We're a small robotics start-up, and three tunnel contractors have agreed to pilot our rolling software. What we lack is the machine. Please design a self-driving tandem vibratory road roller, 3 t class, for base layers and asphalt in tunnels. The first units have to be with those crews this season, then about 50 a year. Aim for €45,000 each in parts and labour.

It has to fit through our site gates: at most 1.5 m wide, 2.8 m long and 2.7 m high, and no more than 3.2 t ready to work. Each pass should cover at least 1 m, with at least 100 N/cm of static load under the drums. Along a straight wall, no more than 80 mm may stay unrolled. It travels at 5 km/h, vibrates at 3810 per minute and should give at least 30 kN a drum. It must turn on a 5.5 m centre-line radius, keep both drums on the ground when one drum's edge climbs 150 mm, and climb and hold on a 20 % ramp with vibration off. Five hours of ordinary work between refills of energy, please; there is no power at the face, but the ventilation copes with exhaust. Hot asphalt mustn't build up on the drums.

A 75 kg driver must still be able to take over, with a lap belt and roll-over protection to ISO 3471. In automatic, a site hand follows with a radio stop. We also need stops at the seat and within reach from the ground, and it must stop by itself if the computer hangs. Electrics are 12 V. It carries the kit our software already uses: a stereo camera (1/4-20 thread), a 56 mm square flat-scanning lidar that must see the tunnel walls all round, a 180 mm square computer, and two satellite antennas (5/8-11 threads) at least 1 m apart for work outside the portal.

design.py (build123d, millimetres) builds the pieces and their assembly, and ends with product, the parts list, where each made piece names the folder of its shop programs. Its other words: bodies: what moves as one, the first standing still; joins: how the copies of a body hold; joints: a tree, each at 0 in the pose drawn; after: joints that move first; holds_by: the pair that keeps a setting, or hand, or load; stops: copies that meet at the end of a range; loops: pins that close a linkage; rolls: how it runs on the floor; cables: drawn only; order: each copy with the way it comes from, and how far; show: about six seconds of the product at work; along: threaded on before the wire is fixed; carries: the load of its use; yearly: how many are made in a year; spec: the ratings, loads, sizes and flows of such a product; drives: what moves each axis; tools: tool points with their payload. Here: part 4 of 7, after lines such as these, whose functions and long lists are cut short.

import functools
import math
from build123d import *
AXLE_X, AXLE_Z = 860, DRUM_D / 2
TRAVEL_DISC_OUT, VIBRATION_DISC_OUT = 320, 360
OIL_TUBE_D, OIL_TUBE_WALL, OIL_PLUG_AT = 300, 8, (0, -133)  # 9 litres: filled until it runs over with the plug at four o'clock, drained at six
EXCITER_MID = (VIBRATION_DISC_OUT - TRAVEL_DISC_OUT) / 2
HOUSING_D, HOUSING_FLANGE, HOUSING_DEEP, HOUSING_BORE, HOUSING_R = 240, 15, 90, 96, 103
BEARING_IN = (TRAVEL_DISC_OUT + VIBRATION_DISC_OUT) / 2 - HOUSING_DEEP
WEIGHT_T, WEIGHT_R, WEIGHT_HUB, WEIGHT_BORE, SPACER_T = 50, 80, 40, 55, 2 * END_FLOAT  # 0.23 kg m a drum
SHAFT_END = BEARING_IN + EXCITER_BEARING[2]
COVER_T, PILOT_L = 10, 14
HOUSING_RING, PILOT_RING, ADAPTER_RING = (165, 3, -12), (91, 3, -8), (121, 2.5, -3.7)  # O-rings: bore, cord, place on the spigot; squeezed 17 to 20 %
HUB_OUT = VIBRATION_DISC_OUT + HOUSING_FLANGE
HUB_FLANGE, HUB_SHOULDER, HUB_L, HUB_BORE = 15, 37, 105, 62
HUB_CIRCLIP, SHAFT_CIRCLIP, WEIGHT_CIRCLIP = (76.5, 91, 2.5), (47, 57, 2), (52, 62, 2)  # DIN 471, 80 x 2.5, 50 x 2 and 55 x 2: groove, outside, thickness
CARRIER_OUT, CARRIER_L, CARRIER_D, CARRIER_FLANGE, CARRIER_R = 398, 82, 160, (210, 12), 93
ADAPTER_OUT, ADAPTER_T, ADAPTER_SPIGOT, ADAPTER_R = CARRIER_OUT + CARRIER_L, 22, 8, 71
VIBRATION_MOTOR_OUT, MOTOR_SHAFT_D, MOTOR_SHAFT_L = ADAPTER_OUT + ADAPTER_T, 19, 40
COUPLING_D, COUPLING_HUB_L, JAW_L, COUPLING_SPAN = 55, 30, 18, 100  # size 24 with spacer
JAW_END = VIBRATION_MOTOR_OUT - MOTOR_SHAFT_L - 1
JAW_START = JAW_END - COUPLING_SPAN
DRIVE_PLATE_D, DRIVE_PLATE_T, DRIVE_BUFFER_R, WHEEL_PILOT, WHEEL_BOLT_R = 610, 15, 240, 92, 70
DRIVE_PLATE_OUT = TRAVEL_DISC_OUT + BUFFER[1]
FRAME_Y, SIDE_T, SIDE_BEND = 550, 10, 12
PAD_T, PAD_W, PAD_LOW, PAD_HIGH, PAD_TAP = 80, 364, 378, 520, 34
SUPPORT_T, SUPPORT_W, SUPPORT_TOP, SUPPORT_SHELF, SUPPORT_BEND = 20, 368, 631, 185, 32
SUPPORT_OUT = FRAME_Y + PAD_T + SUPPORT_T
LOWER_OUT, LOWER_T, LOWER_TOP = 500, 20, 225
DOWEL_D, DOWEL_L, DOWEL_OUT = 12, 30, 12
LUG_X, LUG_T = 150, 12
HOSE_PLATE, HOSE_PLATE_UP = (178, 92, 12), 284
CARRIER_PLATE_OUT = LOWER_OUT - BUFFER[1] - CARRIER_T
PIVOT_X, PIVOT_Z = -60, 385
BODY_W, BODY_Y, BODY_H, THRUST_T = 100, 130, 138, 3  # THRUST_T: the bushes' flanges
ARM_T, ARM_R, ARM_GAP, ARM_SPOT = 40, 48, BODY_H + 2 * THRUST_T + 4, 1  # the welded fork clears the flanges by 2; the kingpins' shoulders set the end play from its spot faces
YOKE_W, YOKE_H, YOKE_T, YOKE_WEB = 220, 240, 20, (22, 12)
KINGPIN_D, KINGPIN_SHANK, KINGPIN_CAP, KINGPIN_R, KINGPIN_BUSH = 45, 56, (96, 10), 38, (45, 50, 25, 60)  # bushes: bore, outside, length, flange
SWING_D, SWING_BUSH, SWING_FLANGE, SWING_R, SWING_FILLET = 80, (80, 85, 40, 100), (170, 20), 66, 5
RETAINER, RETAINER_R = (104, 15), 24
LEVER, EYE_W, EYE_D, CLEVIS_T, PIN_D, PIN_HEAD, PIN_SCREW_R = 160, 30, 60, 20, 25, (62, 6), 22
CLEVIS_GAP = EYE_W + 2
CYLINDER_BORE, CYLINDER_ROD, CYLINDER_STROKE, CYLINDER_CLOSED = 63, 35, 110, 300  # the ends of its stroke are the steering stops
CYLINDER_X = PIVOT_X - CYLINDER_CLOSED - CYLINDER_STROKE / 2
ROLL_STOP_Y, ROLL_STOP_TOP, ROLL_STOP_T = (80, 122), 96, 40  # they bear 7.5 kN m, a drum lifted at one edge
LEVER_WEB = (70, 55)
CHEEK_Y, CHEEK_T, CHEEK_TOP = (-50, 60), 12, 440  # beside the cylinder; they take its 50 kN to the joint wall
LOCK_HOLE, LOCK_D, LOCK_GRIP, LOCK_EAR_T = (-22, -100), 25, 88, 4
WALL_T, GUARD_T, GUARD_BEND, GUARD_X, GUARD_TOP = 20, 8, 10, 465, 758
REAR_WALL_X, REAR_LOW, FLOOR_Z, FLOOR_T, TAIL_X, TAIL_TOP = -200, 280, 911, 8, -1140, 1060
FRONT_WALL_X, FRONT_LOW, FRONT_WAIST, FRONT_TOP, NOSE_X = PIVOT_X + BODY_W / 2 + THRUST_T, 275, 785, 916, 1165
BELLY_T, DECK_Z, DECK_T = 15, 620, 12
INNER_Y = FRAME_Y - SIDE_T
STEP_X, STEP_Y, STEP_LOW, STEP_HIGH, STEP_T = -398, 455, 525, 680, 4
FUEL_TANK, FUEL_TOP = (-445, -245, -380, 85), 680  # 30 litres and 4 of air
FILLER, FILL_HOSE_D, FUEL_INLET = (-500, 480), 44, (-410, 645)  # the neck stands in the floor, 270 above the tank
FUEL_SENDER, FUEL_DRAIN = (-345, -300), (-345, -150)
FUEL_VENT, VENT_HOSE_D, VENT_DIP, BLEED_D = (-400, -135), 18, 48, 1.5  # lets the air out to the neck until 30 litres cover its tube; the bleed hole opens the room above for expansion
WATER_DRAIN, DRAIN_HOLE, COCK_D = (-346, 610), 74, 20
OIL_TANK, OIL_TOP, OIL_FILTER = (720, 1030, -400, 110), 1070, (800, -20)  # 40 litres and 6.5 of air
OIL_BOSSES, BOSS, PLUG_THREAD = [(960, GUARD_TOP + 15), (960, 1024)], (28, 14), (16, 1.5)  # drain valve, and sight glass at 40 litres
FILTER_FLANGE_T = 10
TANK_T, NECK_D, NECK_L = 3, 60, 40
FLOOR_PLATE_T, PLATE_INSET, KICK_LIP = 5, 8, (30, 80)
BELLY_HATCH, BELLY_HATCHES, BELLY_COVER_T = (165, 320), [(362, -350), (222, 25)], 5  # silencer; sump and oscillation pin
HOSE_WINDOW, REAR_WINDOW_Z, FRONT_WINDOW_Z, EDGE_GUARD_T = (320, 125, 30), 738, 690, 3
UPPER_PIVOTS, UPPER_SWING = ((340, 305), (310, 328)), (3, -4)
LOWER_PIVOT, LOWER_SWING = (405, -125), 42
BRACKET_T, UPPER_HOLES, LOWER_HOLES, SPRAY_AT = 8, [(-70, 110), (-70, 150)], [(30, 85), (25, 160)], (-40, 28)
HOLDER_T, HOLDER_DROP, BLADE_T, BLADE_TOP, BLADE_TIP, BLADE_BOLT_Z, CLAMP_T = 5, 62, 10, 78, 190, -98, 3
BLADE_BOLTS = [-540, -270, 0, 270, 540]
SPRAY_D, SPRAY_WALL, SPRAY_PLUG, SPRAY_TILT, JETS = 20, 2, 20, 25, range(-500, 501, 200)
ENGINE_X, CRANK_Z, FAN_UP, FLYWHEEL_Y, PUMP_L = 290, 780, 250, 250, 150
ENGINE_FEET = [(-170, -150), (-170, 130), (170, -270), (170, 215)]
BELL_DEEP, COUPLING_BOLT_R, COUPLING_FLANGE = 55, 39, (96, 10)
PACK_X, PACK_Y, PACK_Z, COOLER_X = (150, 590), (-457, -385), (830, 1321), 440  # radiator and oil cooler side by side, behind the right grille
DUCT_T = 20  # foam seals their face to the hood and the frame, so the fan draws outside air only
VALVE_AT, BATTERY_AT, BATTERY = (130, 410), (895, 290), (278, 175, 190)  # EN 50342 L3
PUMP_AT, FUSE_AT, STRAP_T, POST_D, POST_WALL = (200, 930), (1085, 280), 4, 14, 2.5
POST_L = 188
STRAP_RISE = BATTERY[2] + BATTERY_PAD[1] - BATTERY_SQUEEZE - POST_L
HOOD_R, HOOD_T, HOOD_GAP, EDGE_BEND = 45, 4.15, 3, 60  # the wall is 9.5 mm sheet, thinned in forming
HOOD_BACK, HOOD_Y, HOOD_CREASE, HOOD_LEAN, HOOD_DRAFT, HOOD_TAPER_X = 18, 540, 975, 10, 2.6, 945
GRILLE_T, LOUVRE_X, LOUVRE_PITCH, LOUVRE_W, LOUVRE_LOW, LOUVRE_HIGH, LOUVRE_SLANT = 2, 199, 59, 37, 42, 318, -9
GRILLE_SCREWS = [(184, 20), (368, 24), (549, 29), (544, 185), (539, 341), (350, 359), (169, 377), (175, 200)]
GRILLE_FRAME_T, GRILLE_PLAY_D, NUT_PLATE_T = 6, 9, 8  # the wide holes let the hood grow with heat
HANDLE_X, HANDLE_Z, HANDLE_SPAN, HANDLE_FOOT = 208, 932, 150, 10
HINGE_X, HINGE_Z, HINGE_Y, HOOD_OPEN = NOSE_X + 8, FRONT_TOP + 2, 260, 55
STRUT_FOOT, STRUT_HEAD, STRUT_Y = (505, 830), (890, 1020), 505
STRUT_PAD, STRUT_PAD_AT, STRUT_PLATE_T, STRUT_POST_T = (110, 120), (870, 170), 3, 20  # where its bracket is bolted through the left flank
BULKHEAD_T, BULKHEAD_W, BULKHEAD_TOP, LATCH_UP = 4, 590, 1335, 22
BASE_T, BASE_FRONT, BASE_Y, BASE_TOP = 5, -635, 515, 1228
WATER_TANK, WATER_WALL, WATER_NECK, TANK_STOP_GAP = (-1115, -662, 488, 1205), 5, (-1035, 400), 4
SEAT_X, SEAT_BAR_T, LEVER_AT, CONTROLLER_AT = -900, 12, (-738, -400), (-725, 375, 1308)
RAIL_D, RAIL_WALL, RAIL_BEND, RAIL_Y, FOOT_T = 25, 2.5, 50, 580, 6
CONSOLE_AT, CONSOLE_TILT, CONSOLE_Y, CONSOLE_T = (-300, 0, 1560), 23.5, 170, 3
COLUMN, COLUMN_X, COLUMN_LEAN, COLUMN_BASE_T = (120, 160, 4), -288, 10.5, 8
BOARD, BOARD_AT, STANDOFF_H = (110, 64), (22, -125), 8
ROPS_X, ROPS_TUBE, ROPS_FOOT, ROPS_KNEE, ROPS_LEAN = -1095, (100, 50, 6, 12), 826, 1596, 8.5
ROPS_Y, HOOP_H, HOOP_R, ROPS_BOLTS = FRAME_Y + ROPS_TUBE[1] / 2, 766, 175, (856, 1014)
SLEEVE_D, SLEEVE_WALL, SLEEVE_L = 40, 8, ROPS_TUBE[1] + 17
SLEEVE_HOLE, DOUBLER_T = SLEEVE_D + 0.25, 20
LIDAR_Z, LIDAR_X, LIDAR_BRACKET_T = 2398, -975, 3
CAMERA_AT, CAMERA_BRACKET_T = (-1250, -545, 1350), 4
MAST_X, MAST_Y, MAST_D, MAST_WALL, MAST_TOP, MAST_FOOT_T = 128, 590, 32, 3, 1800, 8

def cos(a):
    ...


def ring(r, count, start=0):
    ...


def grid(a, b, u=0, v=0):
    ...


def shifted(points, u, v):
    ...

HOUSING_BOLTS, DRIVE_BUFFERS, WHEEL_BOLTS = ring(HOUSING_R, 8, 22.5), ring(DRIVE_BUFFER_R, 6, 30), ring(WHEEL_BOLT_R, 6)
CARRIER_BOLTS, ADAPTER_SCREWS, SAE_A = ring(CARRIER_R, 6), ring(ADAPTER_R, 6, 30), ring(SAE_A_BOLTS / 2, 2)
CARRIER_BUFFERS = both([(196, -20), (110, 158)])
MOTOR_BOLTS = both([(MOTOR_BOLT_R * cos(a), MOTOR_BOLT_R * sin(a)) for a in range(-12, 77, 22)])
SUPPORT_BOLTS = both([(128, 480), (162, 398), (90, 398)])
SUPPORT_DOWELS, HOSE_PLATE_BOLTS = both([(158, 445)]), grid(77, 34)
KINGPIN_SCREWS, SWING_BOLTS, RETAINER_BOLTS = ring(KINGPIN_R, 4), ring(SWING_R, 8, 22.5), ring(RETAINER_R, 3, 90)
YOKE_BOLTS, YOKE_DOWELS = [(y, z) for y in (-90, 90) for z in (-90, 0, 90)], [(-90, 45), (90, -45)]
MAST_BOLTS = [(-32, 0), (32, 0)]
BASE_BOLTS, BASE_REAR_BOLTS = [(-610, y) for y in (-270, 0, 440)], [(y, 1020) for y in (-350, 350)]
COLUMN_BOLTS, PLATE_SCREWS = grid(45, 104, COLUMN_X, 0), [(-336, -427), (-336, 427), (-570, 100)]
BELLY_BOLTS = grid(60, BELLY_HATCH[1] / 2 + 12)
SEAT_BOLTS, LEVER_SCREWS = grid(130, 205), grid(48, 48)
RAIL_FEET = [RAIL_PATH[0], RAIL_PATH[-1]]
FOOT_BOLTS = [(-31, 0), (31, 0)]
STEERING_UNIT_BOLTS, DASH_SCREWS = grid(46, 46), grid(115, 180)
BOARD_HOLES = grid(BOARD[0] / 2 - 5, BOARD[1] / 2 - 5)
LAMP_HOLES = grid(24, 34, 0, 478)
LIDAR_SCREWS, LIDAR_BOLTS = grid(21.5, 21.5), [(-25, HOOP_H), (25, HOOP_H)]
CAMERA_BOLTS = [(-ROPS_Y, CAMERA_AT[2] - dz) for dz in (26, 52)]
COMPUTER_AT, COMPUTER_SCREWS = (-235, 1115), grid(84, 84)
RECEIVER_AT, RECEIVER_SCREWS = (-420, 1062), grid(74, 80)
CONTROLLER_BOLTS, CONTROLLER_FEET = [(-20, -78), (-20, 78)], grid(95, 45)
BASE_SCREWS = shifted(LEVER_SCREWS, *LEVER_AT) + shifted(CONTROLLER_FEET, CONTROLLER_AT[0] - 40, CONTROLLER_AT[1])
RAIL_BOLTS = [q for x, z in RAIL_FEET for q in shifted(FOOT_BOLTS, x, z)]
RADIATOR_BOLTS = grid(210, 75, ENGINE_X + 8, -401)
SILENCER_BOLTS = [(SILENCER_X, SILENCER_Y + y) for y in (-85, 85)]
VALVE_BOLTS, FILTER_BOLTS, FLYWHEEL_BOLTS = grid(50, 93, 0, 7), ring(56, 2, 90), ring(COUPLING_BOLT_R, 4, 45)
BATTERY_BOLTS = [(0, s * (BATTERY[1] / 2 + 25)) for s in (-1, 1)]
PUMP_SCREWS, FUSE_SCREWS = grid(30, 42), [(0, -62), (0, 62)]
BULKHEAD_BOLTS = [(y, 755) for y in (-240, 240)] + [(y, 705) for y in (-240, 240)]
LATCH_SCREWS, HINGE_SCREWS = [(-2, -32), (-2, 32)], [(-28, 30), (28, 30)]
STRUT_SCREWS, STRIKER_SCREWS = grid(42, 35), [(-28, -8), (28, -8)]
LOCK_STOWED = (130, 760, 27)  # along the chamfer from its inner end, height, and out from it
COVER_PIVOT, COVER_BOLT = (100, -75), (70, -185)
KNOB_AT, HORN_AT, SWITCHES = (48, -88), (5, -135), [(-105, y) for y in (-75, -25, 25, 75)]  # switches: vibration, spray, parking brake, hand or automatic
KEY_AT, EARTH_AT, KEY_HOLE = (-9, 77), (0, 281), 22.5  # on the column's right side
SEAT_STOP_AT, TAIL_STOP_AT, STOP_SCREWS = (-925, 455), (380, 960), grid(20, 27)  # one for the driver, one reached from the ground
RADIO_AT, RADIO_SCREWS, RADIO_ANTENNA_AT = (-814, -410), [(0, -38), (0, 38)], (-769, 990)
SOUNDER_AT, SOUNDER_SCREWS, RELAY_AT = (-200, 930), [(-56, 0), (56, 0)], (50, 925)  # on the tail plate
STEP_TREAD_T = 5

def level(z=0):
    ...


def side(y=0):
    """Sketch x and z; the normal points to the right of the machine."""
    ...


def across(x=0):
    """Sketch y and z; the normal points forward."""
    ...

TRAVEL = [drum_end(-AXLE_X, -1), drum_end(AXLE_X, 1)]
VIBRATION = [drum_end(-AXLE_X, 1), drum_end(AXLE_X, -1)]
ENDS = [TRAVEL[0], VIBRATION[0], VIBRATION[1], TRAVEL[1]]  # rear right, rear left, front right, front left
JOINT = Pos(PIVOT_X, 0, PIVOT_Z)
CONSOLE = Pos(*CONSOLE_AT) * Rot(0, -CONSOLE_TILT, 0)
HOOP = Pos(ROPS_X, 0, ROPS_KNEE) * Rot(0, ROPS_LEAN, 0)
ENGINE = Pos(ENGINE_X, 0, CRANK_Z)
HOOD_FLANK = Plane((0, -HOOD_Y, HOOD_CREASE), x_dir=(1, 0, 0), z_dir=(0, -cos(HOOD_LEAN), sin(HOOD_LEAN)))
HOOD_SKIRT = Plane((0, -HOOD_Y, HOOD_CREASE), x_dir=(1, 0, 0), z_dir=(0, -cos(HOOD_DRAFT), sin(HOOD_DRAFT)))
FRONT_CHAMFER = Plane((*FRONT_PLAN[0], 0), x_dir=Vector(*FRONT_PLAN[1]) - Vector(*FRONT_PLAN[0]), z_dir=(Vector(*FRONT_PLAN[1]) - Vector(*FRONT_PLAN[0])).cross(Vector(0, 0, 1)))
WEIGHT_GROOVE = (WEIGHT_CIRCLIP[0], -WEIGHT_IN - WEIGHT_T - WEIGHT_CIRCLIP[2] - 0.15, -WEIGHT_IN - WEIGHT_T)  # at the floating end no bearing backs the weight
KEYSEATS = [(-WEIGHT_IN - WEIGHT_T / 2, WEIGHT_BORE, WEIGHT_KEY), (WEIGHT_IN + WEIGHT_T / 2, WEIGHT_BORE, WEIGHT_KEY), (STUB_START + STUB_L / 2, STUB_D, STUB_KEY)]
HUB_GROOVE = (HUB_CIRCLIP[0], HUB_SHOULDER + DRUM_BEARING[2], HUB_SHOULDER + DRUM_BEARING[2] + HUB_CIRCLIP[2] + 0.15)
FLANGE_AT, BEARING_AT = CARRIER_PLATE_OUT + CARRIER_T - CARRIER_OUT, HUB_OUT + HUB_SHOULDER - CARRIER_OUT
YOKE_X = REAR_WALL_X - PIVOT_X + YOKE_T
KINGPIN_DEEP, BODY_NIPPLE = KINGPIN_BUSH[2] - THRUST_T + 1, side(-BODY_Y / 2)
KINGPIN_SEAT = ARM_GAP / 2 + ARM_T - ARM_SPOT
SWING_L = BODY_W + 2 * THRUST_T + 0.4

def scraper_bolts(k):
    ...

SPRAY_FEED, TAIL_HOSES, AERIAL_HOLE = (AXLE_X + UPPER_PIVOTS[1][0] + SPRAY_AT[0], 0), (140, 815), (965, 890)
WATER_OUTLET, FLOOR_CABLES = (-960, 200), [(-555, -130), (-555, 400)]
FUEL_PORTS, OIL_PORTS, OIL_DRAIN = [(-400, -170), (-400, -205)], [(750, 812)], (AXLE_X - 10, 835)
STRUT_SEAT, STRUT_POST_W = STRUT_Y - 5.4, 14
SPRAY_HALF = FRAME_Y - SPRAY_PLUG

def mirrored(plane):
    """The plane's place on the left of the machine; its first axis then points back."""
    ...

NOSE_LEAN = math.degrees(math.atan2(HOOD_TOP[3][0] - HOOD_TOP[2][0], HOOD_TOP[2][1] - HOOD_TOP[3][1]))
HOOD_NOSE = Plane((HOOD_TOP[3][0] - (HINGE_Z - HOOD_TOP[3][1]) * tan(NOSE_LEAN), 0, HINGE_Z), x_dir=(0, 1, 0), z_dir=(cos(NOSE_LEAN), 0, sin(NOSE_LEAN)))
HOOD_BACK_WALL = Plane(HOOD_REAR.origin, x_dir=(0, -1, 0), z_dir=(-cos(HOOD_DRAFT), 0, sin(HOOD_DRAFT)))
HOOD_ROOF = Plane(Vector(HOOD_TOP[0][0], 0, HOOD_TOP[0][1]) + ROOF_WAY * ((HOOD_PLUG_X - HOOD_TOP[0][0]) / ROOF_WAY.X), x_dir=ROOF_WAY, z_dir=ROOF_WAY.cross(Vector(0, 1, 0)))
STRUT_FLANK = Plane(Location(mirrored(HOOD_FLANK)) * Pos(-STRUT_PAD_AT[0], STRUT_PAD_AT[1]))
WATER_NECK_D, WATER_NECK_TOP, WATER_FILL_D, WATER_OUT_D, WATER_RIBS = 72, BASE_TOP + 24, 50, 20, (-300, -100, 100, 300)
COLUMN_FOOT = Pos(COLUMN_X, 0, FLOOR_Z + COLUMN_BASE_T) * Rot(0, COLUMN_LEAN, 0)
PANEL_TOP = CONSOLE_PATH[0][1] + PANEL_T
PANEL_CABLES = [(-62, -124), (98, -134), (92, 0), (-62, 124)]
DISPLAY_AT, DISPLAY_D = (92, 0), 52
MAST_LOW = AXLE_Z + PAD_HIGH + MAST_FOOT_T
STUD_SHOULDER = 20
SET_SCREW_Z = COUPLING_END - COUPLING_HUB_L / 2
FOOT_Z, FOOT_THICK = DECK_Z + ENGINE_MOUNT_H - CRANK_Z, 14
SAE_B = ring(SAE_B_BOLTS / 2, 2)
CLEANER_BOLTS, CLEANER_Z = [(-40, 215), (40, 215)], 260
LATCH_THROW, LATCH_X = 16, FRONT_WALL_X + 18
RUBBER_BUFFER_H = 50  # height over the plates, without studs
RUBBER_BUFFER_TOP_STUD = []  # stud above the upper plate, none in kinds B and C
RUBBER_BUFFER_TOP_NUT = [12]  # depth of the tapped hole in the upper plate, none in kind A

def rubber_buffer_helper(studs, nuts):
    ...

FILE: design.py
def make_rubber_buffer_upper_plate():
    with BuildPart() as plate:
        with Locations(Location((0, 0, RUBBER_BUFFER_H), (180, 0, 0))):
            add(rubber_buffer_helper(RUBBER_BUFFER_TOP_STUD, RUBBER_BUFFER_TOP_NUT))
    return plate.part


NIPPLE_D = 10  # thread, major diameter
NIPPLE_DEEP = 5.5  # length of the thread
NIPPLE_AF = 11  # hexagon, across flats
NIPPLE_BODY = 3  # height of the hexagon
NIPPLE_ANGLE = 0  # the head's lean from the thread's axis
NIPPLE_Z = 3  # height at which the head's axis leaves the thread's
NIPPLE_OUT = 0  # along the head's axis to its foot
NIPPLE_HEAD = 6.5  # diameter of the head's bead, which the coupler grips


def make_nipple_nipple():
    lean = math.radians(NIPPLE_ANGLE)
    along = (math.sin(lean), 0, math.cos(lean))
    with BuildPart() as nipple:
        Cylinder(NIPPLE_D / 2, NIPPLE_DEEP, align=(Align.CENTER, Align.CENTER, Align.MAX))
        chamfer(nipple.edges().group_by(Axis.Z)[0], 0.6)
        with BuildSketch():
            RegularPolygon(NIPPLE_AF / 2, 6, major_radius=False, rotation=30)  # a flat faces +x
        extrude(amount=NIPPLE_BODY)
        with BuildSketch(Plane(origin=(0, 0, NIPPLE_Z), x_dir=(along[2], 0, -along[0]), z_dir=(0, -1, 0))):  # half the head
            f = NIPPLE_OUT
            Polygon((0, 0), (3, 0), (3, f), (2.45, f + 1.4), (2.45, f + 2.8), (NIPPLE_HEAD / 2, f + 3.8), (NIPPLE_HEAD / 2, f + 4.9), (1.6, f + 7.5), (0, f + 7.5), align=None)
        revolve(axis=Axis((0, 0, NIPPLE_Z), along))
        with Locations(Plane(origin=(0, 0, NIPPLE_Z), x_dir=(along[2], 0, -along[0]), z_dir=along).offset(NIPPLE_OUT + 7.5)):
            Cylinder(1, 1, mode=Mode.SUBTRACT)
            with Locations((0, 0, -0.9)):
                Sphere(0.9)  # the ball that closes it
        with Locations((0, 0, -NIPPLE_DEEP)):
            Cylinder(1.25, NIPPLE_DEEP + NIPPLE_Z, align=(Align.CENTER, Align.CENTER, Align.MIN), mode=Mode.SUBTRACT)
    return nipple.part


STOP_A = 68  # box, square
STOP_H = 53  # box height, without the button
STOP_BASE_H = 27  # height of the grey base
STOP_WALL = 2.5  # wall thickness
STOP_FIX_X = 40  # fixing holes apart, across
STOP_FIX_Y = 54  # fixing holes apart, top to bottom
STOP_FIX = 4.5  # fixing hole
STOP_ENTRY = 20.4  # cable entry hole, top and bottom
STOP_COLLAR = 29.5  # collar diameter
STOP_COLLAR_H = 11  # collar height
STOP_HEAD = 40  # mushroom head diameter
STOP_HEAD_H = 19  # head height
STOP_RISE = 39  # head's top above the lid
STOP_TRAVEL = 5  # travel to the latch
STOP_GUARD = 0  # guard ring height, 0 for none


def make_stop_base():
    with BuildPart() as base:
        with BuildSketch():
            RectangleRounded(STOP_A, STOP_A, 5)
        extrude(amount=STOP_BASE_H)
        with BuildSketch(Plane.XY.offset(STOP_WALL)):
            RectangleRounded(STOP_A - 2 * STOP_WALL, STOP_A - 2 * STOP_WALL, 5 - STOP_WALL / 2)
        extrude(amount=STOP_BASE_H, mode=Mode.SUBTRACT)
        with GridLocations(STOP_FIX_X, STOP_FIX_Y, 2, 2):
            Cylinder(STOP_FIX / 2, 4 * STOP_WALL, mode=Mode.SUBTRACT)
        with Locations(Location((0, 0, STOP_BASE_H / 2), (90, 0, 0))):
            Cylinder(STOP_ENTRY / 2, 2 * STOP_A, mode=Mode.SUBTRACT)
    return base.part


def make_stop_lid():
    with BuildPart() as lid:
        with BuildSketch(Plane.XY.offset(STOP_BASE_H)):
            RectangleRounded(STOP_A, STOP_A, 5)
        extrude(amount=STOP_H - STOP_BASE_H)
        fillet(lid.edges().group_by(Axis.Z)[-1], 2)
        with BuildSketch(Plane.XY.offset(STOP_BASE_H)):
            RectangleRounded(STOP_A - 2 * STOP_WALL, STOP_A - 2 * STOP_WALL, 5 - STOP_WALL / 2)
        extrude(amount=STOP_H - STOP_BASE_H - STOP_WALL, mode=Mode.SUBTRACT)
        if STOP_GUARD:  # ring with two gaps for the fingers that turn the head
            with Locations((0, 0, STOP_H - 0.5)):
                Cylinder(STOP_HEAD / 2 + 12, STOP_GUARD + 0.5, align=(Align.CENTER, Align.CENTER, Align.MIN))
            with Locations((0, 0, STOP_H)):
                Cylinder(STOP_HEAD / 2 + 9, STOP_GUARD, align=(Align.CENTER, Align.CENTER, Align.MIN), mode=Mode.SUBTRACT)
            with Locations((0, 0, STOP_H + 0.65 * STOP_GUARD)):
                Box(2 * STOP_A, 0.8 * STOP_HEAD, STOP_GUARD, mode=Mode.SUBTRACT)
        with Locations((0, 0, STOP_H)):
            Cylinder(11.1, 4 * STOP_WALL, mode=Mode.SUBTRACT)
            with GridLocations(STOP_A - 13, STOP_A - 13, 2, 2):  # sunk lid screws
                Cylinder(3, 3, mode=Mode.SUBTRACT)
    return lid.part


def make_stop_collar():
    with BuildPart() as collar:
        with Locations((0, 0, STOP_H)):
            Cylinder(STOP_COLLAR / 2, STOP_COLLAR_H, align=(Align.CENTER, Align.CENTER, Align.MIN))
        fillet(collar.edges().group_by(Axis.Z)[-1], 1.2)
        with Locations((0, 0, STOP_H - 10)):
            Cylinder(11, 10, align=(Align.CENTER, Align.CENTER, Align.MIN))
        with Locations((0, 0, STOP_H - 9)):  # fixing ring under the lid
            Cylinder(14.5, 9 - STOP_WALL, align=(Align.CENTER, Align.CENTER, Align.MIN))
        with Locations((0, 0, STOP_H + STOP_COLLAR_H)):
            Cylinder(9.15, 2 * STOP_TRAVEL + 2, mode=Mode.SUBTRACT)
    return collar.part


def make_stop_head():
    top = STOP_H + STOP_RISE
    with BuildPart() as head:
        with Locations((0, 0, top - STOP_HEAD_H / 2)):
            Cylinder(STOP_HEAD / 2, STOP_HEAD_H)
        fillet(head.edges().group_by(Axis.Z)[-1], 0.5 * STOP_HEAD_H)
        fillet(head.edges().group_by(Axis.Z)[0], 1.5)
        with Locations((0, 0, STOP_H + STOP_COLLAR_H - 0.8)):
            Cylinder(9, STOP_RISE - STOP_COLLAR_H - 2, align=(Align.CENTER, Align.CENTER, Align.MIN))
        with BuildSketch(Plane.XY.offset(top)):  # arrows that show the way to turn
            for a in (0, 120, 240):
                SlotArc(CenterArc((0, 0), 0.19 * STOP_HEAD, a, 60), 0.035 * STOP_HEAD)
                with Locations(Location((0.19 * STOP_HEAD * math.cos(math.radians(a)), 0.19 * STOP_HEAD * math.sin(math.radians(a)), 0), (0, 0, a + 30))):
                    RegularPolygon(0.07 * STOP_HEAD, 3)
        extrude(amount=-0.7, mode=Mode.SUBTRACT)
    return head.part


# Where each copy stands
def at(frames, z, spots=((0, 0),), turn=Rot(0, 0, 0)):
    return [frame * Pos(u, v, z) * turn for frame in frames for u, v in spots]


def on(plane, spots):
    return at([Location(plane)], 0, spots)


def sideways(s, out, spots=((0, 0),)):
    """Places at (x, z) on the right (-1) or left (1), with their z pointing outward."""
    return [Location(Plane((x, s * out, z), x_dir=(-s, 0, 0), z_dir=(0, s, 0))) for x, z in spots]


def scraper_pivot(x, z, outward):
    return Pos(x, 0, AXLE_Z + z) * Rot(0, 0, 90 - 90 * outward)


def on_tail(spot):
    """A place at (y, z) on the tail plate, with its z pointing back and its y up."""
    return Location(Plane((TAIL_X - SIDE_T, *spot), x_dir=(0, -1, 0), z_dir=(-1, 0, 0)))


HERE, FLIP = [Location()], Rot(180, 0, 0)
EXCITERS = at(VIBRATION, EXCITER_MID)
HOUSINGS = [q for t, v in zip(TRAVEL, VIBRATION) for q in (t * Pos(0, 0, TRAVEL_DISC_OUT), v * Pos(0, 0, VIBRATION_DISC_OUT))]
UPRIGHT, LENGTHWISE = [JOINT * FLIP, JOINT], [Location(Plane((PIVOT_X, 0, PIVOT_Z), x_dir=(0, s, 0), z_dir=(s, 0, 0))) for s in (-1, 1)]
CLEVIS_PINS = [Pos(x, LEVER, PIVOT_Z + CLEVIS_GAP / 2 + CLEVIS_T) * Rot(0, 0, a) for x, a in ((CYLINDER_X, 0), (PIVOT_X, 90))]
FLYWHEEL = sideways(1, FLYWHEEL_Y, [(ENGINE_X, CRANK_Z)])[0]
PIVOTS = [q for s, (u, v) in zip((-1, 1), UPPER_PIVOTS) for q in (scraper_pivot(s * (AXLE_X + u), v, s), scraper_pivot(s * (AXLE_X - LOWER_PIVOT[0]), LOWER_PIVOT[1], -s))]
SCRAPERS = [q * Rot(0, a, 0) for q, a in zip(PIVOTS, (UPPER_SWING[0], LOWER_SWING, UPPER_SWING[1], LOWER_SWING))]
SPRAY_BARS = [q * Pos(SPRAY_AT[0], 0, SPRAY_AT[1]) for q in PIVOTS[::2]]
BRACKET_SEATS = [q for k in (0, 1) for s in (-1, 1) for q in sideways(s, FRAME_Y + BRACKET_T, scraper_bolts(k))]
TAIL_PUMP = on(across(TAIL_X - SIDE_T), [PUMP_AT])[0] * FLIP
FLANKS = [(Location(HOOD_FLANK), 1), (Location(mirrored(HOOD_FLANK)) * Rot(0, 180, 0), -1)]
HANDLES = [Location(plane) * Pos(s * HANDLE_X, HANDLE_Z - HOOD_CREASE) for s, plane in ((1, HOOD_SKIRT), (-1, mirrored(HOOD_SKIRT)))]
LOCK_PIN = Location(FRONT_CHAMFER) * Pos(*LOCK_STOWED) * Rot(-90, 0, 0)
TANK_STOPS = [Pos(x, y, FLOOR_Z) * Rot(0, 0, a) for x, y, a in ((WATER_TANK[0] - TANK_STOP_GAP, 0, 180), (WATER_TANK[1] + TANK_STOP_GAP, 0, 0),
                                                               (SEAT_X, -WATER_TANK[2] - TANK_STOP_GAP, -90), (SEAT_X, WATER_TANK[2] + TANK_STOP_GAP, 90))]
HINGES = [Pos(HINGE_X, s * HINGE_Y, HINGE_Z) for s in (-1, 1)]
HOOD_LEAVES, LEAF_GAP = [q * Rot(0, -NOSE_LEAN, 0) for q in HINGES], (HINGE_X - HOOD_NOSE.origin.X) * cos(NOSE_LEAN)
STRUT_RISE = math.degrees(math.atan2(STRUT_HEAD[1] - STRUT_FOOT[1], STRUT_HEAD[0] - STRUT_FOOT[0]))
STRUT = [Pos(x, STRUT_Y - 0.2, z) * Rot(0, -STRUT_RISE, 0) for x, z in (STRUT_FOOT, STRUT_HEAD)]
LATCH, TRAVEL_LEVER = Pos(LATCH_X, 0, BULKHEAD_TOP), Pos(*LEVER_AT, BASE_TOP)
BOARD_SEAT, RADIO = CONSOLE * Pos(*BOARD_AT, PANEL_TOP), Pos(*RADIO_AT, BASE_TOP)
STOPS, SOUNDER, RELAY = [Pos(*SEAT_STOP_AT, BASE_TOP), on_tail(TAIL_STOP_AT)], on_tail(SOUNDER_AT), on_tail(RELAY_AT)
ROPS_SEATS = [q for s in (-1, 1) for q in sideways(s, FRAME_Y, [(ROPS_X, z) for z in ROPS_BOLTS])]
MIRROR, LIDAR = HOOP * sideways(1, FRAME_Y + ROPS_TUBE[1], [(0, LAMP_HOLES[0][1] + 34)])[0], Pos(LIDAR_X, 0, LIDAR_Z)
MASTS = [Pos(AXLE_X + MAST_X, s * MAST_Y, 0) for s in (-1, 1)]

PLACES = {
    # Drums and exciters, rear then front
    "Drum shell": at(VIBRATION, 0),
    "Travel disc": at(TRAVEL, TRAVEL_DISC_OUT),
    "Vibration disc": at(VIBRATION, VIBRATION_DISC_OUT),
    "Oil tube": at(VIBRATION, EXCITER_MID),
    "Exciter housing": HOUSINGS,
    "End cover": at(TRAVEL, TRAVEL_DISC_OUT + HOUSING_FLANGE),
    "Cover bolt, thread lock": at(TRAVEL, TRAVEL_DISC_OUT + HOUSING_FLANGE + COVER_T, HOUSING_BOLTS),
    "Oil plug": at(VIBRATION, VIBRATION_DISC_OUT, [OIL_PLUG_AT]),
    "Housing O-ring": at(HOUSINGS, HOUSING_RING[2]),
    "Pilot O-ring": at(HOUSINGS, HOUSING_FLANGE + PILOT_RING[2]),
    "Adapter O-ring": at(VIBRATION, ADAPTER_OUT + ADAPTER_RING[2]),
    "Exciter shaft": EXCITERS,
    "Eccentric weight": [e * Pos(0, 0, z - WEIGHT_T / 2) for e in EXCITERS for z, _, _ in KEYSEATS[:2]],
    "Weight key": [e * Pos(0, key[3] - d / 2, z) for e in EXCITERS for z, d, key in KEYSEATS[:2]],
    "Coupling key": [e * Pos(0, key[3] - d / 2, z) for e in EXCITERS for z, d, key in KEYSEATS[2:]],
    "Bearing spacer": at(EXCITERS, BEARING_IN - SPACER_T),
    "Exciter bearing inner ring": [e * Pos(0, 0, z) for e in EXCITERS for z in (-SHAFT_END, BEARING_IN)],
    "Exciter bearing outer ring": [e * Pos(0, 0, z) for e in EXCITERS for z in (-SHAFT_END, BEARING_IN)],
    "Shaft circlip": at(EXCITERS, SHAFT_END),
    "Weight circlip": at(EXCITERS, WEIGHT_GROOVE[2] - WEIGHT_CIRCLIP[2]),
    "Coupling shaft hub": at(VIBRATION, 0),
    "Coupling spider": [v * Pos(0, 0, z) for v in VIBRATION for z in (JAW_START, JAW_END - JAW_L)],
    "Coupling spacer": at(VIBRATION, 0),
    "Coupling motor hub": at(VIBRATION, 0),
    "Coupling set screw, thread lock": [v * q for v in VIBRATION for q in sideways(1, MOTOR_SHAFT_D / 2 + 12, [(0, SET_SCREW_Z)])],
    "Drum hub": at(VIBRATION, HUB_OUT),
    "Hub bolt, thread lock": at(VIBRATION, HUB_OUT + HUB_FLANGE, HOUSING_BOLTS),
    "Drum bearing inner ring": at(VIBRATION, HUB_OUT + HUB_SHOULDER),
    "Drum bearing outer ring": at(VIBRATION, HUB_OUT + HUB_SHOULDER),
    "Hub circlip": at(VIBRATION, HUB_OUT + HUB_GROOVE[1]),
    "Hub seal": at(VIBRATION, CARRIER_OUT),
    "Carrier housing": at(VIBRATION, CARRIER_OUT),
    "Carrier plate": at(VIBRATION, CARRIER_PLATE_OUT),
    "Carrier bolt, thread lock": at(VIBRATION, CARRIER_OUT + FLANGE_AT + CARRIER_FLANGE[1], CARRIER_BOLTS),
    "Motor adapter": at(VIBRATION, ADAPTER_OUT),
    "Adapter screw, thread lock": at(VIBRATION, VIBRATION_MOTOR_OUT, ADAPTER_SCREWS),
    "Vibration motor": at(VIBRATION, VIBRATION_MOTOR_OUT),
    "Vibration motor shaft": at(VIBRATION, VIBRATION_MOTOR_OUT),
    "Vibration motor screw, thread lock": at(VIBRATION, VIBRATION_MOTOR_OUT + 12, SAE_A),
    "Drive buffer foot": at(TRAVEL, TRAVEL_DISC_OUT, DRIVE_BUFFERS),
    "Drive buffer rubber": at(TRAVEL, TRAVEL_DISC_OUT, DRIVE_BUFFERS),
    "Drive buffer cap": at(TRAVEL, TRAVEL_DISC_OUT, DRIVE_BUFFERS),
    "Carrier buffer foot": at(VIBRATION, LOWER_OUT, CARRIER_BUFFERS, FLIP),
    "Carrier buffer rubber": at(VIBRATION, LOWER_OUT, CARRIER_BUFFERS, FLIP),
    "Carrier buffer cap": at(VIBRATION, LOWER_OUT, CARRIER_BUFFERS, FLIP),
    "Drive buffer bolt, thread lock": at(TRAVEL, DRIVE_PLATE_OUT + DRIVE_PLATE_T, DRIVE_BUFFERS),
    "Carrier buffer bolt, thread lock": at(VIBRATION, CARRIER_PLATE_OUT, CARRIER_BUFFERS, FLIP),
    "Buffer nut, thread lock": at(VIBRATION, LOWER_OUT + LOWER_T, CARRIER_BUFFERS),
    "Drive plate": at(TRAVEL, DRIVE_PLATE_OUT),
    "Wheel bolt, thread lock": at(TRAVEL, DRIVE_PLATE_OUT, WHEEL_BOLTS, FLIP),
    "Travel motor": at(TRAVEL, LOWER_OUT),
    "Travel motor shaft": at(TRAVEL, LOWER_OUT),
    "Travel motor bolt, thread lock": at(TRAVEL, LOWER_OUT + LOWER_T, MOTOR_BOLTS),
    # Drum supports: rear right, rear left, front right, front left
    "Drum support": ENDS,
    "Travel plate": at(TRAVEL, LOWER_OUT),
    "Fork plate": at(VIBRATION, LOWER_OUT),
    "Tie-down lug": [e * Pos(s * LUG_X, SUPPORT_SHELF, LOWER_OUT + LOWER_T) * Rot(0, -90, 0) for e in ENDS for s in (-1, 1)],
    "Support bolt, thread lock": at(ENDS, SUPPORT_OUT, SUPPORT_BOLTS),
    "Support dowel": at(ENDS, FRAME_Y + PAD_T + DOWEL_OUT - DOWEL_L, SUPPORT_DOWELS),
    "Hose plate": at(ENDS, SUPPORT_OUT, [(0, HOSE_PLATE_UP)]),
    "Hose plate bolt, thread lock": at(ENDS, SUPPORT_OUT + HOSE_PLATE[2], shifted(HOSE_PLATE_BOLTS, 0, HOSE_PLATE_UP)),
    # Rear frame
    "Rear side right": HERE,
    "Rear side left": HERE,
    "Rear joint wall": HERE,
    "Rear belly": HERE,
    "Rear drum guard": HERE,
    "Tail plate": HERE,
    "Floor": HERE,
    "Step back right": HERE,
    "Step back left": HERE,
    "Fuel tank wrapper": HERE,
    "Step tread": [Pos(0, 0, STEP_LOW + STEP_TREAD_T / 2) * turn for turn in (Rot(0, 0, 0), FLIP)],
    "Fuel tank wall": [Pos(x, 0, 0) for x in (FUEL_TANK[0], FUEL_TANK[1] - TANK_T)],
    "Filler neck": on(level(FLOOR_Z), [FILLER]),
    "Fuel cap": on(level(FLOOR_Z + NECK_L), [FILLER]),
    "Fuel pickup": on(level(FUEL_TOP), FUEL_PORTS[:1]),
    "Fuel return union": on(level(FUEL_TOP), FUEL_PORTS[1:]),
    "Fuel vent union": on(level(FUEL_TOP), [FUEL_VENT]),
    "Fuel inlet union": sideways(1, FUEL_TANK[3], [FUEL_INLET]),
    "Sender flange": on(level(FUEL_TOP), [FUEL_SENDER]),
    "Fuel sender": on(level(FUEL_TOP + FILTER_FLANGE_T), [FUEL_SENDER]),
    "Sender screw, thread lock": on(level(FUEL_TOP + FILTER_FLANGE_T + 10), shifted(FILTER_BOLTS, *FUEL_SENDER)),
    "Fuel drain plug": [q * FLIP for q in on(level(REAR_LOW), [FUEL_DRAIN])],
    "Step grommet": sideways(-1, STEP_Y, [WATER_DRAIN]),
    "Water drain cock": sideways(-1, STEP_Y, [WATER_DRAIN]),
    "Edge guard": on(across(REAR_WALL_X), [(0, REAR_WINDOW_Z)]) + [q * FLIP for q in on(across(FRONT_WALL_X), [(0, FRONT_WINDOW_Z)])],
    "Floor grommet": on(level(FLOOR_Z), FLOOR_CABLES),
    "Tail grommet": [q * FLIP for q in on(across(TAIL_X - SIDE_T), [TAIL_HOSES])],
    "Rear pad": at(ENDS[:2], FRAME_Y),
    "Rops doubler": [q for s in (-1, 1) for q in on(side(s * (INNER_Y - DOUBLER_T / 2)), [(ROPS_X, ROPS_BOLTS[0])])],
    "Cylinder lug": [Pos(CYLINDER_X, LEVER, PIVOT_Z + s * (CLEVIS_GAP + CLEVIS_T) / 2) for s in (-1, 1)],
    "Cylinder cheek": [Pos(0, LEVER + y + s * CHEEK_T / 2, 0) for y, s in zip(CHEEK_Y, (-1, 1))],
    "Tank stop": TANK_STOPS,
    "Floor plate": [Pos(0, 0, FLOOR_Z)],
    "Floor plate screw, thread lock": on(level(FLOOR_Z + FLOOR_PLATE_T), PLATE_SCREWS),
    # Articulation joint
    "Yoke base": on(across(REAR_WALL_X), [(0, PIVOT_Z)]),
    "Lower yoke arm": at(UPRIGHT[:1], ARM_GAP / 2),
    "Upper yoke arm": [JOINT * Pos(0, 0, ARM_GAP / 2)],
    "Yoke web": [JOINT * Pos(YOKE_X, s * 56, 0) * Rot(90, 0, 0) for s in (-1, 1)],
    "Yoke dowel": on(across(REAR_WALL_X + DOWEL_OUT - DOWEL_L), shifted(YOKE_DOWELS, 0, PIVOT_Z)),
    "Yoke washer": on(across(REAR_WALL_X + YOKE_T), shifted(YOKE_BOLTS, 0, PIVOT_Z)),
    "Yoke bolt, thread lock": on(across(REAR_WALL_X + YOKE_T + 3), shifted(YOKE_BOLTS, 0, PIVOT_Z)),
    "Joint body": [JOINT],
    "Steering lever": [JOINT * Pos(0, LEVER, s * (CLEVIS_GAP + CLEVIS_T) / 2) * Rot(0, 0, 90) for s in (-1, 1)],
    "Lever web": [JOINT * Pos(0, (BODY_Y + LEVER_WEB[1]) / 2, 0)],
    "Lock lug": [JOINT * Pos(0, 0, ARM_GAP / 2 + ARM_T - LOCK_GRIP)],
    "Kingpin": at(UPRIGHT, KINGPIN_SEAT),
    "Kingpin screw, thread lock": at(UPRIGHT, KINGPIN_SEAT + KINGPIN_CAP[1], KINGPIN_SCREWS),
    "Kingpin bush": at(UPRIGHT, BODY_H / 2),
    "Oscillation pin": on(across(FRONT_WALL_X + WALL_T), [(0, PIVOT_Z)]),
    "Oscillation pin bolt, thread lock": on(across(FRONT_WALL_X + WALL_T + SWING_FLANGE[1]), shifted(SWING_BOLTS, 0, PIVOT_Z)),
    "Oscillation bush": at(LENGTHWISE, BODY_W / 2),
    "Grease nipple": at(UPRIGHT, KINGPIN_SEAT + KINGPIN_CAP[1]) + [JOINT * Location(BODY_NIPPLE)],
    "Retainer": at(LENGTHWISE[:1], SWING_L - BODY_W / 2 - THRUST_T),
    "Retainer bolt, thread lock": at(LENGTHWISE[:1], SWING_L - BODY_W / 2 - THRUST_T + RETAINER[1], RETAINER_BOLTS),
    "Roll stop": [q * turn for q in on(across(FRONT_WALL_X - ROLL_STOP_T / 2), [(0, PIVOT_Z)]) for turn in (FLIP, Rot(0, 0, 0))],
    "Steering cylinder barrel": [Pos(CYLINDER_X, LEVER, PIVOT_Z)],
    "Steering cylinder rod": [Pos(CYLINDER_X + CYLINDER_STROKE / 2, LEVER, PIVOT_Z)],
    "Cylinder pin": CLEVIS_PINS,
    "Cylinder pin screw, thread lock": at(CLEVIS_PINS, PIN_HEAD[1], [(PIN_SCREW_R, 0)]),
    "Lock pin holder": [LOCK_PIN],
    "Lock pin": [LOCK_PIN],
    # Front frame
    "Front side right": HERE,
    "Front side left": HERE,
    "Front joint wall": HERE,
    "Front belly": HERE,
    "Front drum guard": HERE,
    "Engine deck": HERE,
    "Nose plate": HERE,
    "Oil tank wrapper": HERE,
    "Oil tank wall": [Pos(x, 0, 0) for x in (OIL_TANK[0], OIL_TANK[1] - TANK_T)],
    "Oil suction union": sideways(1, OIL_TANK[3], OIL_PORTS),
    "Oil drain union": sideways(-1, -OIL_TANK[2], [OIL_DRAIN]),
    "Oil tank boss": sideways(-1, -OIL_TANK[2], OIL_BOSSES),
    "Oil drain valve": sideways(-1, BOSS[1] - OIL_TANK[2], OIL_BOSSES[:1]),
    "Oil sight glass": sideways(-1, BOSS[1] - OIL_TANK[2], OIL_BOSSES[1:]),
    "Belly cover": [q * FLIP for q in on(level(FRONT_LOW), BELLY_HATCHES)],
    "Belly cover bolt, thread lock": at(on(level(FRONT_LOW), BELLY_HATCHES), -BELLY_COVER_T, BELLY_BOLTS, FLIP),
    "Aerial grommet": [q for s in (-1, 1) for q in sideways(s, FRAME_Y, [AERIAL_HOLE])],
    "Feed grommet": on(level(GUARD_TOP), [SPRAY_FEED]),
    "Nose corner": [Pos(NOSE_X - WALL_T, s * INNER_Y, FRONT_TOP - 3) * turn for s, turn in ((-1, Rot(0, 0, 0)), (1, FLIP))],
    "Front pad": at(ENDS[2:], FRAME_Y),
    "Strut post": [Pos(STRUT_FOOT[0], 0, STRUT_FOOT[1])],
    "Bulkhead": HERE,
    "Bulkhead bolt, thread lock": [q * FLIP for q in on(across(FRONT_WALL_X - BULKHEAD_T), BULKHEAD_BOLTS)],
    # Engine bay
    "Diesel engine": [ENGINE],
    "Engine mount foot": on(level(DECK_Z), shifted(ENGINE_FEET, ENGINE_X, 0)),
    "Engine mount rubber": on(level(DECK_Z), shifted(ENGINE_FEET, ENGINE_X, 0)),
    "Engine mount cap": on(level(DECK_Z), shifted(ENGINE_FEET, ENGINE_X, 0)),
    "Engine bolt, thread lock": at([ENGINE], FOOT_Z + FOOT_THICK, ENGINE_FEET),
    "Flywheel coupling": at([FLYWHEEL], -BELL_DEEP),
    "Flywheel screw, thread lock": at([FLYWHEEL], COUPLING_FLANGE[1] - BELL_DEEP, FLYWHEEL_BOLTS),
    "Travel pump": [FLYWHEEL],
    "Travel pump bolt, thread lock": at([FLYWHEEL], 15, SAE_B),
    "Gear pump": at([FLYWHEEL], PUMP_L),
    "Gear pump screw, thread lock": at([FLYWHEEL], PUMP_L + 12, SAE_A),
    "Air cleaner": [ENGINE],
    "Radiator": HERE,
    "Duct side": [Pos(x, 0, 0) for x in (PACK_X[0] - DUCT_T, PACK_X[1])],
    "Duct top": [Pos(0, 0, PACK_Z[1])],
    "Duct bottom": [Pos(0, 0, PACK_Z[0] - DUCT_T)],
    "Silencer": HERE,
    "Silencer bolt": on(level(DECK_Z), SILENCER_BOLTS),
    "Valve block": on(level(DECK_Z), [VALVE_AT]),
    "Valve block bolt, thread lock": on(level(DECK_Z + 12), shifted(VALVE_BOLTS, *VALVE_AT)),
    "Radiator bolt, thread lock": on(level(DECK_Z + 6), RADIATOR_BOLTS),
    "Air cleaner bolt, thread lock": at([ENGINE], CLEANER_Z + 6, CLEANER_BOLTS),
    "Filter flange": on(level(OIL_TOP), [OIL_FILTER]),
    "Return filter": on(level(OIL_TOP + FILTER_FLANGE_T), [OIL_FILTER]),
    "Filter screw, thread lock": on(level(OIL_TOP + FILTER_FLANGE_T + 10), shifted(FILTER_BOLTS, *OIL_FILTER)),
    "Battery": on(level(GUARD_TOP), [BATTERY_AT]),
    "Battery stop": [Pos(*BATTERY_AT, GUARD_TOP) * Rot(0, 0, 90 * k) * Pos(BATTERY[k % 2] / 2 + 3.3, 0, 0) for k in range(4)],
    "Battery post": on(level(GUARD_TOP), shifted(BATTERY_BOLTS, *BATTERY_AT)),
    "Battery strap": on(level(GUARD_TOP + POST_L), [BATTERY_AT]),
    "Battery pad": on(level(GUARD_TOP + POST_L + STRAP_RISE), [BATTERY_AT]),
    "Battery strap bolt, thread lock": on(level(GUARD_TOP + POST_L + STRAP_T), shifted(BATTERY_BOLTS, *BATTERY_AT)),
    "Fuse box": on(level(GUARD_TOP), [FUSE_AT]),
    "Fuse box screw": on(level(GUARD_TOP + 4), shifted(FUSE_SCREWS, *FUSE_AT)),
    # Scrapers: upper and lower of the rear drum, then of the front drum
    "Upper scraper bracket": [q * Pos(0, s * (FRAME_Y + BRACKET_T / 2), 0) for q in PIVOTS[::2] for s in (-1, 1)],
    "Lower scraper bracket": [q * Pos(0, s * (FRAME_Y + BRACKET_T / 2), 0) for q in PIVOTS[1::2] for s in (-1, 1)],
    "Bracket washer": BRACKET_SEATS,
    "Bracket bolt, thread lock": at(BRACKET_SEATS, 2),
    "Scraper arm": [q * Pos(0, s * (FRAME_Y + 1.5 * BRACKET_T), 0) for q in SCRAPERS for s in (-1, 1)],
    "Blade holder": SCRAPERS,
    "Scraper blade": [q * Pos(HOLDER_T, 0, 0) for q in SCRAPERS],

    "Blade clamp": [q * Pos(HOLDER_T + BLADE_T, 0, 0) for q in SCRAPERS],
    "Blade nut": [q * b * FLIP for q in SCRAPERS for b in on(across(), [(y, BLADE_BOLT_Z) for y in BLADE_BOLTS])],
    "Blade bolt": [q * b for q in SCRAPERS for b in on(across(HOLDER_T + BLADE_T + CLAMP_T), [(y, BLADE_BOLT_Z) for y in BLADE_BOLTS])],
    "Scraper pivot bolt": [q * b for q in PIVOTS for s in (-1, 1) for b in sideways(s, FRAME_Y + 2 * BRACKET_T)],
    "Scraper pivot nut": [q * b * FLIP for q in PIVOTS for s in (-1, 1) for b in sideways(s, FRAME_Y)],
    "Spray tube": SPRAY_BARS,
    "Spray plug": [q * b for q in SPRAY_BARS for s in (-1, 1) for b in sideways(s, SPRAY_HALF)],
    "Spray nozzle": [q * Rot(0, SPRAY_TILT, 0) * Pos(0, y, 0) for q in SPRAY_BARS for y in JETS],
    "Spray union": at(SPRAY_BARS, SPRAY_D / 2),
    "Spray bar bolt, thread lock": [q * b for q in SPRAY_BARS for s in (-1, 1) for b in sideways(s, FRAME_Y + BRACKET_T)],
    "Water pump": [TAIL_PUMP],
    "Water pump screw": at([TAIL_PUMP], 5, PUMP_SCREWS),
    # Hood
    "Hood": HERE,
    "Hood edge trim": HERE,
    "Grille": [q * Pos(0, 0, s * GRILLE_T / 2) for q, s in FLANKS],
    "Grille frame": [q * Pos(0, 0, -s * (HOOD_T + GRILLE_FRAME_T / 2)) for q, s in FLANKS],
    "Grille screw": [q * Pos(u, v, s * GRILLE_T) * Rot(90 - 90 * s, 0, 0) for q, s in FLANKS for u, v in GRILLE_SCREWS],
    "Hood handle": HANDLES,
    "Handle screw": at(HANDLES, HANDLE_FOOT, ring(HANDLE_SPAN / 2, 2)),
    "Hood washer": at(HANDLES, -HOOD_T, ring(HANDLE_SPAN / 2, 2), FLIP) + at([Location(HOOD_BACK_WALL)], -HOOD_T, STRIKER_SCREWS, FLIP),
    "Handle nut": at(HANDLES, -HOOD_T - 1.6, ring(HANDLE_SPAN / 2, 2), FLIP),
    "Hood plug": [Location(HOOD_ROOF)],
    "Latch striker": [Location(HOOD_BACK_WALL)],
    "Striker screw, nylon patch": at([Location(HOOD_BACK_WALL)], -HOOD_T - 1.6, STRIKER_SCREWS, FLIP),
    "Hinge frame leaf": HINGES,
    "Hinge hood leaf": HOOD_LEAVES,
    "Hinge frame screw, thread lock": [q * b for q in HINGES for b in on(across(NOSE_X - HINGE_X + 4), [(u, -v) for u, v in HINGE_SCREWS])],
    "Hinge hood screw": [q * b for q in HOOD_LEAVES for b in on(across(4 - LEAF_GAP), HINGE_SCREWS)],
    "Hinge nut plate": [q * Location(across(-LEAF_GAP - HOOD_T)) for q in HOOD_LEAVES],
    "Strut bracket": HERE,
    "Strut plate": [Location(STRUT_FLANK)],
    "Strut plate screw, nylon patch": at([Location(STRUT_FLANK)], STRUT_PLATE_T, STRUT_SCREWS),
    "Gas spring rod": STRUT[:1],
    "Gas spring tube": STRUT[1:],
    "Strut screw, thread lock": sideways(1, STRUT_SEAT, [STRUT_FOOT]) + on(side(STRUT_Y + 5), [STRUT_HEAD]),
    "Hood latch case": [LATCH],
    "Hood latch bolt": [LATCH],
    "Latch nut": at([LATCH], -BULKHEAD_T, shifted(LATCH_SCREWS, 2, 0), FLIP),
    "Latch screw, thread lock": at([LATCH], 3, shifted(LATCH_SCREWS, 2, 0)),
    # Driver's station
    "Seat base": HERE,
    "Seat base end": [Pos(0, y, 0) for y in (BASE_T - BASE_Y, BASE_Y)],
    "Seat base nut": on(across(TAIL_X + BASE_T), BASE_REAR_BOLTS),
    "Seat base small nut": [q * FLIP for q in on(level(BASE_TOP - BASE_T), BASE_SCREWS)],
    "Rail nut": [q * FLIP for s in (-1, 1) for q in sideways(s, BASE_Y - BASE_T, RAIL_BOLTS)],
    "Seat base bolt, thread lock": on(level(FLOOR_Z + BASE_T), BASE_BOLTS),
    "Tail bolt, thread lock": [q * FLIP for q in on(across(TAIL_X - SIDE_T), BASE_REAR_BOLTS)],
    "Water tank": HERE,
    "Water outlet": [q * FLIP for q in on(level(FLOOR_Z), [WATER_OUTLET])],
    "Water cap": on(level(WATER_NECK_TOP), [WATER_NECK]),
    "Seat": [Pos(SEAT_X, 0, BASE_TOP)],
    "Seat bolt, thread lock": [q * FLIP for q in on(level(BASE_TOP - BASE_T), shifted(SEAT_BOLTS, SEAT_X, 0))],
    "Handrail right": HERE,
    "Handrail left": HERE,
    "Rail foot": [q for s in (-1, 1) for q in sideways(s, BASE_Y, RAIL_FEET)],
    "Rail bolt, thread lock": at([q for s in (-1, 1) for q in sideways(s, BASE_Y, RAIL_FEET)], FOOT_T, FOOT_BOLTS),
    "Travel lever base": [TRAVEL_LEVER],
    "Travel lever grip": [TRAVEL_LEVER],
    "Travel lever screw": at([TRAVEL_LEVER], 6, LEVER_SCREWS),
    "Column base": [Pos(0, 0, FLOOR_Z)],
    "Column bolt, thread lock": on(level(FLOOR_Z + COLUMN_BASE_T), COLUMN_BOLTS),
    "Steering column": [COLUMN_FOOT],
    "Console wrapper": [CONSOLE],
    "Console end right": [CONSOLE * Pos(0, CONSOLE_T - CONSOLE_Y, 0)],
    "Console end left": [CONSOLE * Pos(0, CONSOLE_Y, 0)],
    "Console panel": [CONSOLE],
    "Cover nut": [CONSOLE * q * FLIP for s in (-1, 1) for q in sideways(s, CONSOLE_Y - CONSOLE_T, [COVER_PIVOT, COVER_BOLT])],
    "Panel grommet": at([CONSOLE], PANEL_TOP, PANEL_CABLES),
    "Console rail": HERE,
    "Dashboard": [CONSOLE],
    "Dashboard washer": at([CONSOLE], 0, DASH_SCREWS),
    "Dashboard screw": at([CONSOLE], 1.6, DASH_SCREWS),
    "Vandal cover": [CONSOLE],
    "Cover screw, thread lock": [CONSOLE * q for s in (-1, 1) for q in sideways(s, CONSOLE_Y + 2, [COVER_PIVOT, COVER_BOLT])],
    "Steering unit": [CONSOLE],
    "Steering shaft": [CONSOLE],
    "Steering unit screw, thread lock": at([CONSOLE], PANEL_TOP + 10, STEERING_UNIT_BOLTS),
    "Steering wheel": [CONSOLE],
    "Steering wheel nut, thread lock": at([CONSOLE], 70.5),
    "Throttle knob": [CONSOLE * q for q in sideways(-1, CONSOLE_Y, [KNOB_AT])],
    "Key switch": [COLUMN_FOOT * q for q in sideways(-1, COLUMN[1] / 2, [KEY_AT])],
    "Earth screw, thread lock": [COLUMN_FOOT * q for q in sideways(-1, COLUMN[1] / 2, [EARTH_AT])],
    "Horn button": [CONSOLE * q for q in sideways(-1, CONSOLE_Y, [HORN_AT])],
    "Dashboard switch": at([CONSOLE], 0, SWITCHES),
    "Display": at([CONSOLE], 0, [DISPLAY_AT]),
    "Emergency stop base": STOPS,
    "Emergency stop lid": STOPS,
    "Emergency stop collar": STOPS,
    "Emergency stop head": STOPS,
    "Emergency stop screw, nylon patch": at(STOPS, STOP_WALL, STOP_SCREWS),
    "Radio stop receiver": [RADIO],
    "Radio screw, nylon patch": at([RADIO], 2, RADIO_SCREWS),
    "Radio antenna": sideways(-1, FRAME_Y, [RADIO_ANTENNA_AT]),
    "Sounder": [SOUNDER],
    "Pump relay": [RELAY],
    "Tail screw, thread lock": at([SOUNDER], 3, SOUNDER_SCREWS) + at([RELAY], 3),
    "Stop relay board": at([BOARD_SEAT], STANDOFF_H),
    "Board standoff": at([BOARD_SEAT], 0, BOARD_HOLES),
    "Board screw": at([BOARD_SEAT], STANDOFF_H + 1.6, BOARD_HOLES),
    # Roll bar
    "Rops leg right": [Pos(ROPS_X, -ROPS_Y, 0)],
    "Rops leg left": [Pos(ROPS_X, ROPS_Y, 0)],
    "Rops hoop": [HOOP],
    "Cross plate": [HOOP],
    "Crush sleeve": ROPS_SEATS,
    "Rops washer": at(ROPS_SEATS, SLEEVE_L),
    "Rops bolt": at(ROPS_SEATS, SLEEVE_L + 3),
    "Mirror": [MIRROR],
    "Mirror bolt, thread lock": at([MIRROR], 4, grid(24, 34)),
    # Sensors and research electronics
    "Lidar bracket": HERE,
    "Lidar bracket screw, thread lock": [HOOP * q * FLIP for q in on(across(-ROPS_TUBE[0] / 2 - LIDAR_BRACKET_T), LIDAR_BOLTS)],
    "Lidar": [LIDAR],
    "Lidar screw": at([LIDAR], -LIDAR_BRACKET_T, LIDAR_SCREWS, FLIP),
    "Camera bracket": HERE,
    "Camera bracket screw, thread lock": [q * FLIP for q in on(across(ROPS_X - ROPS_TUBE[0] / 2 - CAMERA_BRACKET_T), CAMERA_BOLTS)],
    "Stereo camera": [Pos(*CAMERA_AT)],
    "Camera screw": at([Pos(*CAMERA_AT)], -CAMERA_BRACKET_T, turn=FLIP),
    "Mast foot": at(MASTS, MAST_LOW - MAST_FOOT_T),
    "Mast": at(MASTS, MAST_LOW),
    "Mast stud": at(MASTS, MAST_TOP),
    "Mast bolt, thread lock": at(MASTS, MAST_LOW, MAST_BOLTS),
    "Satellite antenna": at(MASTS, MAST_TOP + STUD_SHOULDER),
    "Embedded computer": on(across(BASE_FRONT), [COMPUTER_AT]),
    "Satellite receiver": on(across(BASE_FRONT), [RECEIVER_AT]),
    "Electronics screw, thread lock": on(across(BASE_FRONT + 3), shifted(COMPUTER_SCREWS, *COMPUTER_AT)) + on(across(BASE_FRONT + 2), shifted(RECEIVER_SCREWS, *RECEIVER_AT)),
    "Controller bracket": [Pos(CONTROLLER_AT[0] - 40, CONTROLLER_AT[1], BASE_TOP)],
    "Controller nut": at([Pos(*CONTROLLER_AT)], -3, CONTROLLER_BOLTS, FLIP),
    "Controller bracket screw, thread lock": on(level(BASE_TOP + 3), shifted(CONTROLLER_FEET, CONTROLLER_AT[0] - 40, CONTROLLER_AT[1])),
    "Vehicle controller": [Pos(*CONTROLLER_AT)],
